I've got a supplier who builds handling grippers for a big car maker and needs a round vacuum suction cup, about 20,000 a year. They face yearly price talks, and every line stop gets held against them there. So a worn cup has to come off and a new one go on by hand, with no tools. Their robots pick dry, smooth pressed parts, some flat, some thin sheet, some curved down to a 30 mm radius. Each cup carries 4.3 kg with a safety factor of 2, so 85 N at 0.7 bar below atmosphere. When the robot swings the part at 1 g it shouldn't shift sideways more than 3 mm.

The parts never sit quite where they should. The cup must take up at least 10 mm of height and 10 degrees of slant either way, lift the part clear by itself, then let go and return to full height when vented. Thin sheet mustn't get sucked into the port. Cups sit at 65 mm centres, with 30 mm from connector flange to part, and each should stay under 20 g. The hall runs from 10 to 40 °C, and the parts go on to paint, so no silicone anywhere.

The connectors are already on the grippers, in G1/8, G1/4 and G3/8, all with the same plug: 11 mm diameter, with a rounded 12.5 mm collar. The back of the collar is 8 mm below the flange, the nose 11 mm below it, and the air hole is up to 8 mm. You can wet the plug to fit it. Remember we're a rubber moulding shop: our presses have no injection unit, and nobody has time to trim or glue cups one by one.

**Design reasoning**

**What the cup has to do**

- Lift: 4.3 kg × 9.81 × 2 = 84 N, so 85 N at 0.07 N/mm². That needs 85 / 0.07 = 1,214 mm² of working area, a circle of 39 mm.
- Swing: 4.3 kg at 1 g is 42 N sideways.
- Travel: 10 mm and 10° within 30 mm of height, with no outside guide or spring.
- Release: every face that closes under vacuum must let air back in.

**Decisions**

1. **Diameter: 52 mm.** A 40 mm cup has 1,257 mm² in all, or 88 N with nothing lost, and a soft lip always draws inward under pull. A 60 mm cup, allowed 6 mm for its lip to spread as it flattens, needs 66 mm and doesn't fit at 65 mm centres. At 52 mm the sealing band's inner edge is at 47.8 mm, which gives 1,795 mm² × 0.07 = 126 N before losses. I allow 58 mm for the flattened lip, leaving 7 mm between cups.

2. **Travel: one and a half bellows folds.**
   - A plain cup loses: this lip's underside rises only 5.3 mm from edge to waist, about half the travel needed.
   - A plain cup on a sprung stem loses: of the 30 mm height, the plug takes 11, the travel 10 and a lip about 8, which leaves 1 mm for guide and spring. Its spring also pushes the part down, so the vacuum can't lift it clear.
   - Another full fold loses: two more cones of 3.15 mm and a 2.5 mm rim add 8.8 mm and make the cup over 35 mm high.
   - One outer fold above a conical lip fits in 26.5 mm. The lip flattens by about 4 mm and the cones fold for the rest. The same rubber is guide, hinge and return spring.

3. **Two hardnesses of polyurethane.** Silicone is ruled out by the paint shop. Polyurethane resists wear from sheet metal and suits 10 to 40 °C. The body is Shore A 70, the lip Shore A 30. The soft grade is roughly a fifth as stiff. A cup all in soft rubber would grip the connector that much less; one all in firm rubber would need far more force to follow a curve.

4. **Neck: a three-stage bore.** The 12.4 mm mouth centres the collar. The 10.5 mm throat stretches about 20% to pass it, then closes on the 11 mm plug and seals. The shoulder is 8 mm below the face, where the back of the collar sits, above a 14 mm pocket. The wall round the throat is 8 mm thick, so no clamp is needed.

5. **Cones and hinges.** The upper cone thins from about 2.0 mm to 1.6 mm toward the fold; the lower is about 1.4 mm. The upper cone therefore bends mostly near the fold, while a solid rim, 45 mm across and 2.5 mm high, keeps the bellows round. The waist has a 26.5 mm bore and a 3.0 mm wall at the collar, 2.2 mm behind the bond's cove.

6. **End stop: pads on the chamber roof.** Eight pads stand 11.2 mm above the sealing plane, so the work stops on them and not on the port. The largest open patch at the centre is 16 mm across, which supports thin sheet. The gaps between pads total about 76 mm², against 50 mm² for an 8 mm air hole. The plug's nose ends 4.3 mm above the pads. The pads form a 25 mm boss that enters the folded waist with 0.75 to 0.9 mm of play per side and takes side load.

7. **A firm skirt under the lip.** A soft lip alone would creep inward. The firm waist runs on as a skirt to 43.5 mm, 1.2 to 1.7 mm thick between its air channels, and forms most of the tread. Sixteen channels, 0.4 mm deep, carry vacuum outward and leave friction blocks between them. In a swing the work is pressed on with about 126 − 42 = 84 N, so it needs a friction coefficient of 42 / 84 = 0.5, which dry metal only just gives.

8. **A sealing band that touches first.** The soft band is 2.1 mm wide and stands 1.2 mm below the end of the tread, so work curved one way meets it before the firmer blocks. No channel crosses it.

9. **Faces that part again.** Eight bumps on the lip's back keep the rim from clinging. Eight ribs, 0.3 mm high, on the chamber ceiling let air back into the closed fold.

**Moulding two rubbers as one cup**

At 20,000 a year, about 80 a working day, steel compression moulds suit our presses. Gluing on a separate lip loses: it needs two faces primed instead of one, then adhesive and lining up by hand on every cup.

- Body: the top plate and its pin form the neck, upper cone, mouth and throat. Two jaws form the lower cone and bond face. The core forms the chamber. The cavity is enlarged for shrinkage.
- The tools part on the fold rim. Neck and bore have 0.5° of draft, the chamber core 1.5°.
- The fold is an undercut, 39.1 mm inside against a 26.5 mm waist. The waist stretches 47% to come off the core, helped by air from a poppet.
- Lip: pressed and cured onto the body in a second mould. That mould is enlarged too, since the body swells again in the heat and both rubbers shrink as they cool.
- The bond is about 10 mm long in section and 1,140 mm² in area: 85 / 1,140 = 0.075 MPa on average, even if the whole pull passed through it. It starts at a 0.4 mm step, so the soft rubber has no feather edge there, and a cove under the collar locks it.
- Release agents must be silicone-free too.

**Order of work**

1. Lay weighed firm charges on the core, close the mould and cure.
2. Draw the jaws, open, and blow the body off the core.
3. Degrease and prime the bond face.
4. Place the body on the second core, lay the soft charge round it, close and cure.
5. Tumble the cups frozen to remove flash, with no hand trimming.
6. Inspect the band, bond line and bore; test leakage and pull-off.
7. On the gripper, wet the plug and push the cup on by hand.

**Bought parts and service**

There are none in the cup, and no cables or hoses. Connector, ejector and valve belong to the gripper. A worn lip means a new cup. How many cycles lip, hinges and bond last isn't known yet; a life test must set the change interval.

**Check against the brief**

| Target | Verdict |
|---|---|
| 85 N, 4.3 kg with factor 2 | To be tested; estimated 87 N on dry work |
| Side shift under 3 mm at 1 g | To be tested; estimated 2.4 mm at 42 N and 0.6 bar, if the part doesn't slide |
| 10 mm travel | 11.2 mm to the pads by geometry; travel under vacuum, with 4.3 kg hanging, to be worked out and tested |
| 10° slant | To be tested |
| Curves down to 30 mm radius | Not shown; lip's reach to be worked out, then tested |
| Release and return to full height | To be tested |
| Thin sheet kept out of the port | Pads provided; marking to be tested |
| 65 mm centres | Met: 52 mm free, 58 mm allowed when flat |
| 30 mm height | Met: 26.5 mm |
| Under 20 g | Met: 15 to 16 g |
| 10 to 40 °C | Suitable rubber; stiffness at both ends to be tested |
| No silicone | Met by both compounds |
| Existing plug, no tools | Sizes match; push-in force and pulling a worn cup off by hand to be tested |
| 20,000 a year, no injection or hand trimming | No injection or hand trimming in the process chosen; 80 a day not shown until cure times, cavities, priming and mould loading are worked out and costed |

**Weak spots**

- On slippery work I expect about 83 N, just under the rating, and with a friction coefficient below 0.5 the part would slide in a 1 g swing. The sheet packed with the cups therefore allows dry work only, as in the brief. Dry metal has little to spare, so before release a slide test on the real parts must show at least 0.5; if it doesn't, the 3 mm at 1 g is missed and the tread needs a grippier compound.
- Tight curves need a firm press. Across a 30 mm radius the work falls away 11.9 mm by the band's inner edge, more than the 11.2 mm of travel, so a light touch leaves the sides open and even at the stop the lip must bend down to seal. If its reach works out too short, the lip must be made deeper.
- The connector should hold about 112 N, only 1.3 times the rated pull. Pull-off must be tested wet, at 40 °C and after long service; if it drops below 85 N, the throat must be tighter.
- Near break-away the edges of the bond stretch hard, so pull-off tests must look there first.
- At full travel the lip and bumps are thicker than the space under the rim, so the upper cone must bend up by about 2 mm. If the vacuum can't do that under load, the rim must sit higher.
- If the vacuum fails, the part drops. The same sheet therefore calls for a check valve between the ejector and the point where the cups are vented, a vacuum switch that halts the robot, and a fence that keeps people out from under the load and stops a part flung off in a swing. All three belong to the gripper and its cell, and no cup carries a part on the line until the gripper's builder has confirmed that they work. Before release tests must also show how long a worn cup holds the part.

design.py (build123d, millimetres) builds the pieces and their assembly, and ends with product, the parts list, where each made piece names the folder of its shop programs. Its other words: bodies: what moves as one, the first standing still; joins: how the copies of a body hold; joints: a tree, each at 0 in the pose drawn; order: each copy with the way it comes from, and how far; show: about six seconds of the product at work; stands: false if it is held, hung or bolted down; mounted: what a wall, door or bench holds; flexes: a piece that bends as the hinge; part_of: the larger machine; in_place: wound, tied or threaded where it sits; carries: the load of its use; yearly: how many are made in a year; spec: the ratings, loads, sizes and flows of such a product; turn: leaves its place by turning; tools: tool points with their payload.

FILE: design.py
"""Round bellows suction cup, 52 mm, 1.5 folds: a firm polyurethane body with a soft lip moulded onto it."""
from math import radians, tan

from build123d import *


# Whole cup
HEIGHT = 26.5
STROKE = 11.2
TILT = 12  # degrees each way
VACUUM_BAR = -0.7
HOLDING_FORCE = 85  # N at break-away, at that vacuum on dry, smooth work
PAYLOAD_KG = 4.3  # half the holding force; the other half is for speeding up and leaks
PASSAGE_D = 8  # of the widest connector

FIRM = {"material": "rubber", "compound": "polyurethane rubber, blue", "hardness": "Shore A 70 +-5"}
SOFT = {"material": "rubber", "compound": "polyurethane rubber, pale blue", "hardness": "Shore A 30 +-5"}

# Neck: its three-stage bore grips the collared spigot of the host's G1/8, G1/4 or G3/8 connector
# A spigot of 11 seals in the throat, and a collar of 12.5, rounded in front, catches behind it
# The connector is wetted with water and pressed in by hand
NECK_D = 26.4
NECK_BREAK = 0.15
NECK_BLEND_R = 4
MOUTH_D = 12.4
MOUTH_DEPTH = 3
STEP_R = 0.3
THROAT_D = 10.5
THROAT_LENGTH = 5
POCKET_D = 14  # the connector's collar rests here, behind the throat
POCKET_R = 1
DRAFT = 0.5  # degrees on neck and bore
CORE_DRAFT = 1.5

# Bellows
CONE_SLOPE = 33
RIM_D = 45
RIM_TOP = 15
RIM_THICK = 2.5
RIM_R = 1
CREASE_D = 42.2  # where the cones run onto the rim's shoulders
UNDER_CREASE_R = 1
WAIST_D = 32.5
WAIST_R = 1.5
WAIST_BORE = 26.5  # leaves a ring that stays round under the holding force
WAIST_BORE_R = 2.3
FOLD_TIP_D = 40.5  # where the inner cones would meet
FOLD_R = 0.8
CEILING_SLOPE = 29  # flatter than the outside, so the upper cone thins toward the fold
FLOOR_SLOPE = 35  # of the lower cone's inside

# Work support on the chamber roof: the work meets its pads at the end of the stroke
BOSS_D = 25  # the folded waist closes round it and bears on it under side loads
BOSS_ROOT_R = 1
PADS = 8
PAD_HEIGHT = 4  # the gaps reach above the folded waist, and pass more air than the connector
PAD_R = 0.8
PAD_GAP = 2.5
PAD_GAP_R = 0.5

# Ribs on the ceiling, one over each pad: they hold the folded cones apart, so air gets back into the fold
RIB_R = 0.8
RIB_HEIGHT = 0.3
RIB_END_D = 35  # well short of the fold's root

# Bond: the firm waist runs on as a skirt under the lip. It carries the pull and keeps the lip from drawing inward;
# the lip lies on its back, locked in a cove under the collar
BOND_Z = 7.9
BOND_LEDGE = 0.4  # the lip ends at this step, not in a feather edge
SKIRT_D = 43.5
SKIRT_FOOT_D = 42.5  # its edge stands square to the tread
SKIRT_EDGE_R = 0.5
SKIRT_COVER = 0.9  # height of the soft layer on it
COVE_SLOPE = 60
COVE_R = 1

# Lip
LIP_D = 52
LIP_EDGE = 1.9
LIP_EDGE_R = 1
LIP_SLOPE = 27
SEAL_R = 0.5
UNDER_SLOPE = 22
UNDER_R = 3
BUMPS = 8
BUMP_CIRCLE = 42.4
BUMP_R = 1.4
BUMP_SINK = 0.3  # of the dome's centre under the lip's back

# Sealing band: it stands proud of the underside, so it meets round work down to R25 before the tread does
SEAL_LAND = 2.1
SEAL_HEIGHT = 1.2
SEAL_ROOT_D = 47
SEAL_ROOT_R = 1

# Tread: round-bottomed air channels leave friction blocks under skirt and lip
CHANNELS = 16
CHANNEL_R = 0.7
CHANNEL_DEPTH = 0.4  # stays open when full vacuum presses the soft lip flat
CHANNEL_END_D = 45.6  # its round end opens into the hollow at the band's root


def rise(run, angle):
    return run * tan(radians(angle))


def lip_back(d):
    """Radius and height of the lip's back at diameter d."""
    return d / 2, LIP_EDGE + rise((LIP_D - d) / 2, LIP_SLOPE)


def skirt_back(d):
    """Radius and height of the skirt's back at diameter d."""
    return d / 2, lip_back(d)[1] - SKIRT_COVER


def underside(d):
    """Radius and height of the tread at diameter d."""
    return d / 2, SEAL_HEIGHT + rise((SEAL_ROOT_D - d) / 2, UNDER_SLOPE)


def ceiling(d):
    """Radius and height of the upper cone's inside at diameter d."""
    return d / 2, FOLD_Z + rise((FOLD_TIP_D - d) / 2, CEILING_SLOPE)


# Places that follow from the sizes
STEP_Z = HEIGHT - MOUTH_DEPTH
SHOULDER_Z = STEP_Z - THROAT_LENGTH
NECK_FOOT_Z = RIM_TOP + rise((CREASE_D - NECK_D) / 2, CONE_SLOPE)
FOLD_Z = RIM_TOP - RIM_THICK / 2
RIM_BOTTOM = RIM_TOP - RIM_THICK
PAD_Z = STROKE
BOSS_FOOT_R = BOSS_D / 2 - rise(ceiling(BOSS_D)[1] - PAD_Z, CORE_DRAFT)
LEDGE_D = WAIST_D - 2 * BOND_LEDGE
COVE_D = LEDGE_D - 2 * (BOND_Z - skirt_back(LEDGE_D)[1]) / (rise(1, COVE_SLOPE) + rise(1, LIP_SLOPE))
BUMP_Z = lip_back(BUMP_CIRCLE)[1] - BUMP_SINK
FOLD_TRAVEL = round(RIM_BOTTOM - BUMP_Z - BUMP_R, 1)  # the cones' share of the stroke; the lip's flattening is the rest
TILT_TRAVEL = round(rise(WAIST_D / 2, TILT), 1)  # slanted work folds one side, so the middle sinks by this

# Runs of the half section: (radius, height) or (radius, height, fillet)
NECK_AND_UPPER_CONE = [
    (NECK_D / 2 - NECK_BREAK, HEIGHT),
    (NECK_D / 2, HEIGHT - NECK_BREAK),
    (NECK_D / 2 + rise(HEIGHT - NECK_FOOT_Z, DRAFT), NECK_FOOT_Z, NECK_BLEND_R),
    (CREASE_D / 2, RIM_TOP),
    (RIM_D / 2, RIM_TOP, RIM_R),
]
LOWER_CONE = [
    (RIM_D / 2, RIM_BOTTOM, RIM_R),
    (CREASE_D / 2, RIM_BOTTOM, UNDER_CREASE_R),  # mirrors the upper cone
    (WAIST_D / 2, RIM_BOTTOM - rise((CREASE_D - WAIST_D) / 2, CONE_SLOPE), WAIST_R),
]
PORT = [
    (MOUTH_D / 2, HEIGHT),
    (MOUTH_D / 2 - rise(MOUTH_DEPTH, DRAFT), STEP_Z, STEP_R),
    (THROAT_D / 2, STEP_Z, STEP_R),
    (THROAT_D / 2 - rise(THROAT_LENGTH, DRAFT), SHOULDER_Z),
]
CHAMBER = [
    (POCKET_D / 2, SHOULDER_Z, POCKET_R),
    (POCKET_D / 2 + rise(SHOULDER_Z - PAD_Z, CORE_DRAFT), PAD_Z, PAD_R),
    (BOSS_FOOT_R, PAD_Z, PAD_R),
    (*ceiling(BOSS_D), BOSS_ROOT_R),
    (FOLD_TIP_D / 2, FOLD_Z, FOLD_R),
    (WAIST_BORE / 2, FOLD_Z - rise((FOLD_TIP_D - WAIST_BORE) / 2, FLOOR_SLOPE), WAIST_BORE_R),
    (*underside(WAIST_BORE), UNDER_R),
]
BOND = [
    (WAIST_D / 2, BOND_Z),
    (LEDGE_D / 2, BOND_Z),
    (*skirt_back(COVE_D), COVE_R),
    (*skirt_back(SKIRT_D), SKIRT_EDGE_R),
    underside(SKIRT_FOOT_D),
]
LIP_BACK = [
    (*lip_back(WAIST_D), WAIST_R),
    (*lip_back(LIP_D), LIP_EDGE_R),
]
SEALING_BAND = [
    (*underside(SEAL_ROOT_D), SEAL_ROOT_R),
    (LIP_D / 2 - SEAL_LAND, 0, SEAL_R),
    (LIP_D / 2, 0, SEAL_R),
]


def half_section(corners):
    """A closed outline in the XZ plane, filleted where a corner has a radius."""
    with BuildSketch(mode=Mode.PRIVATE) as section:
        Polygon(*[corner[:2] for corner in corners], align=None)
        for r, z, radius in (corner for corner in corners if len(corner) == 3):
            fillet(section.vertices().sort_by_distance((r, z, 0))[0], radius)
    return Plane.XZ * section.sketch


def radial_rods(cone, inner_d, outer_d, radius, lift, count, start_angle=0):
    """A ring of round-ended rods that run down a cone, their axes lifted off it along its upward normal."""
    start, end = (Vector(r, 0, z) for r, z in (cone(inner_d), cone(outer_d)))
    length = (end - start).length
    slope = Plane(start, x_dir=end - start, z_dir=(0, -1, 0))
    slope.origin += lift * slope.y_dir
    with BuildPart() as rod:
        with BuildSketch(slope):
            SlotCenterPoint((length / 2, 0), (length, 0), 2 * radius)
            Rectangle(4 * length, 2 * radius, align=(Align.CENTER, Align.MIN), mode=Mode.INTERSECT)
        revolve(axis=Axis(slope.origin, slope.x_dir))
    with BuildPart() as rods:
        with PolarLocations(0, count, start_angle):
            add(rod.part)
    return rods.part


def ceiling_ribs():
    return radial_rods(ceiling, BOSS_D, RIB_END_D, RIB_R, RIB_R - RIB_HEIGHT, PADS)


def air_channels():
    """They carry the vacuum out to the sealing band when the lip lies flat."""
    return radial_rods(underside, WAIST_BORE, CHANNEL_END_D, CHANNEL_R, CHANNEL_DEPTH - CHANNEL_R, CHANNELS, 180 / CHANNELS)


def pad_gaps():
    with BuildPart() as gap:
        with BuildSketch(Plane.YZ.offset(THROAT_D / 2)) as section:
            with Locations((0, PAD_Z)):
                Trapezoid(PAD_GAP + 2 * rise(PAD_HEIGHT, CORE_DRAFT), 2 * PAD_HEIGHT, 90 - CORE_DRAFT)
            fillet(section.vertices().group_by(Axis.Y)[-1], PAD_GAP_R)
        extrude(amount=(BOSS_D - THROAT_D) / 2)
    with BuildPart() as gaps:
        with PolarLocations(0, PADS, start_angle=180 / PADS):
            add(gap.part)
    return gaps.part


def lip_bumps():
    """They keep the rim from clinging to the lip when the bellows is folded."""
    with BuildPart() as bumps:
        with Locations((0, 0, BUMP_Z)):
            with PolarLocations(BUMP_CIRCLE / 2, BUMPS):
                Sphere(BUMP_R, arc_size1=0, rotation=(0, LIP_SLOPE, 0), align=None)
    return bumps.part


def make_bellows_body():
    with BuildPart() as body:
        revolve(half_section(NECK_AND_UPPER_CONE + LOWER_CONE + BOND + CHAMBER[::-1] + PORT[::-1]), Axis.Z)
        add(ceiling_ribs())
        add(pad_gaps(), mode=Mode.SUBTRACT)
        add(air_channels(), mode=Mode.SUBTRACT)
    return body.part


def make_sealing_lip():
    with BuildPart() as lip:
        revolve(half_section(LIP_BACK + SEALING_BAND[::-1] + BOND[::-1]), Axis.Z)
        add(lip_bumps())
        add(air_channels(), mode=Mode.SUBTRACT)
    return lip.part


if __name__ == "__main__":
    bellows_body = make_bellows_body()
    sealing_lip = make_sealing_lip()
    assembly = Compound(children=[
        Location((0, 0, 0)) * bellows_body,  # Bellows body-1
        Location((0, 0, 0)) * sealing_lip,  # Sealing lip-1
    ])

product = {
    "name": "Bellows suction cup, 52 mm, two-hardness polyurethane",
    "yearly": 20000,
    "pieces": {
        "Bellows body": {"folder": "bellows_body", **FIRM, "finish": "#1a8ad6 plastic"},
        "Sealing lip": {"folder": "sealing_lip", **SOFT, "finish": "#86c3e0 plastic"},
    },
    "bodies": {"lip": ["Sealing lip-1"], "neck": ["Bellows body-1"]},
    "joins": [["Sealing lip-1", "Bellows body-1", "overmould"]],
    # The bellows is guide and return spring in one. The host's vacuum works it: no drives, cables or boards.
    "joints": [{
        "name": "bellows", "type": "turn-slide", "on": "lip", "moves": "neck",
        "at": [0, 0, BOND_Z], "axis": [0, 0, -1], "about": [0, 1, 0],
        "range": {"slide": [0, STROKE], "turn": [-TILT, TILT]},
        "flexes": "Bellows body-1",
    }],
    "order": [
        {"put": ["Bellows body-1"]},
        {"put": ["Sealing lip-1"], "in_place": "poured"},  # cured onto the body in the second mould
    ],
    "show": [
        {"move": {"bellows.turn": TILT, "bellows.slide": TILT_TRAVEL}, "seconds": 0.8},
        {"move": {"bellows.turn": -TILT}, "seconds": 1.2},
        {"move": {"bellows.turn": 0, "bellows.slide": 0}, "seconds": 0.7},
        {"move": {"bellows.slide": FOLD_TRAVEL}, "seconds": 1.2},
        {"move": {"bellows.slide": FOLD_TRAVEL}, "seconds": 1},
        {"move": {"bellows.slide": 0}, "seconds": 1.1},
    ],
    "tools": [{"on": "Sealing lip-1", "at": [0, 0, 0], "payload_kg": PAYLOAD_KG}],
    "carries": [{"on": ["Sealing lip-1"], "newtons": HOLDING_FORCE}],
    "stands": False,
    "mounted": ["Bellows body-1"],  # by its neck alone, on the host's connector
    "part_of": "vacuum gripper of a handling robot",
    "spec": {
        "size": [LIP_D, LIP_D, HEIGHT],
        "grams": 15,
        "flows": [{"of": "air", "bar": VACUUM_BAR, "in": [0, 0, 1], "out": [0, 0, HEIGHT - 1], "bore": PASSAGE_D}],
    },
}
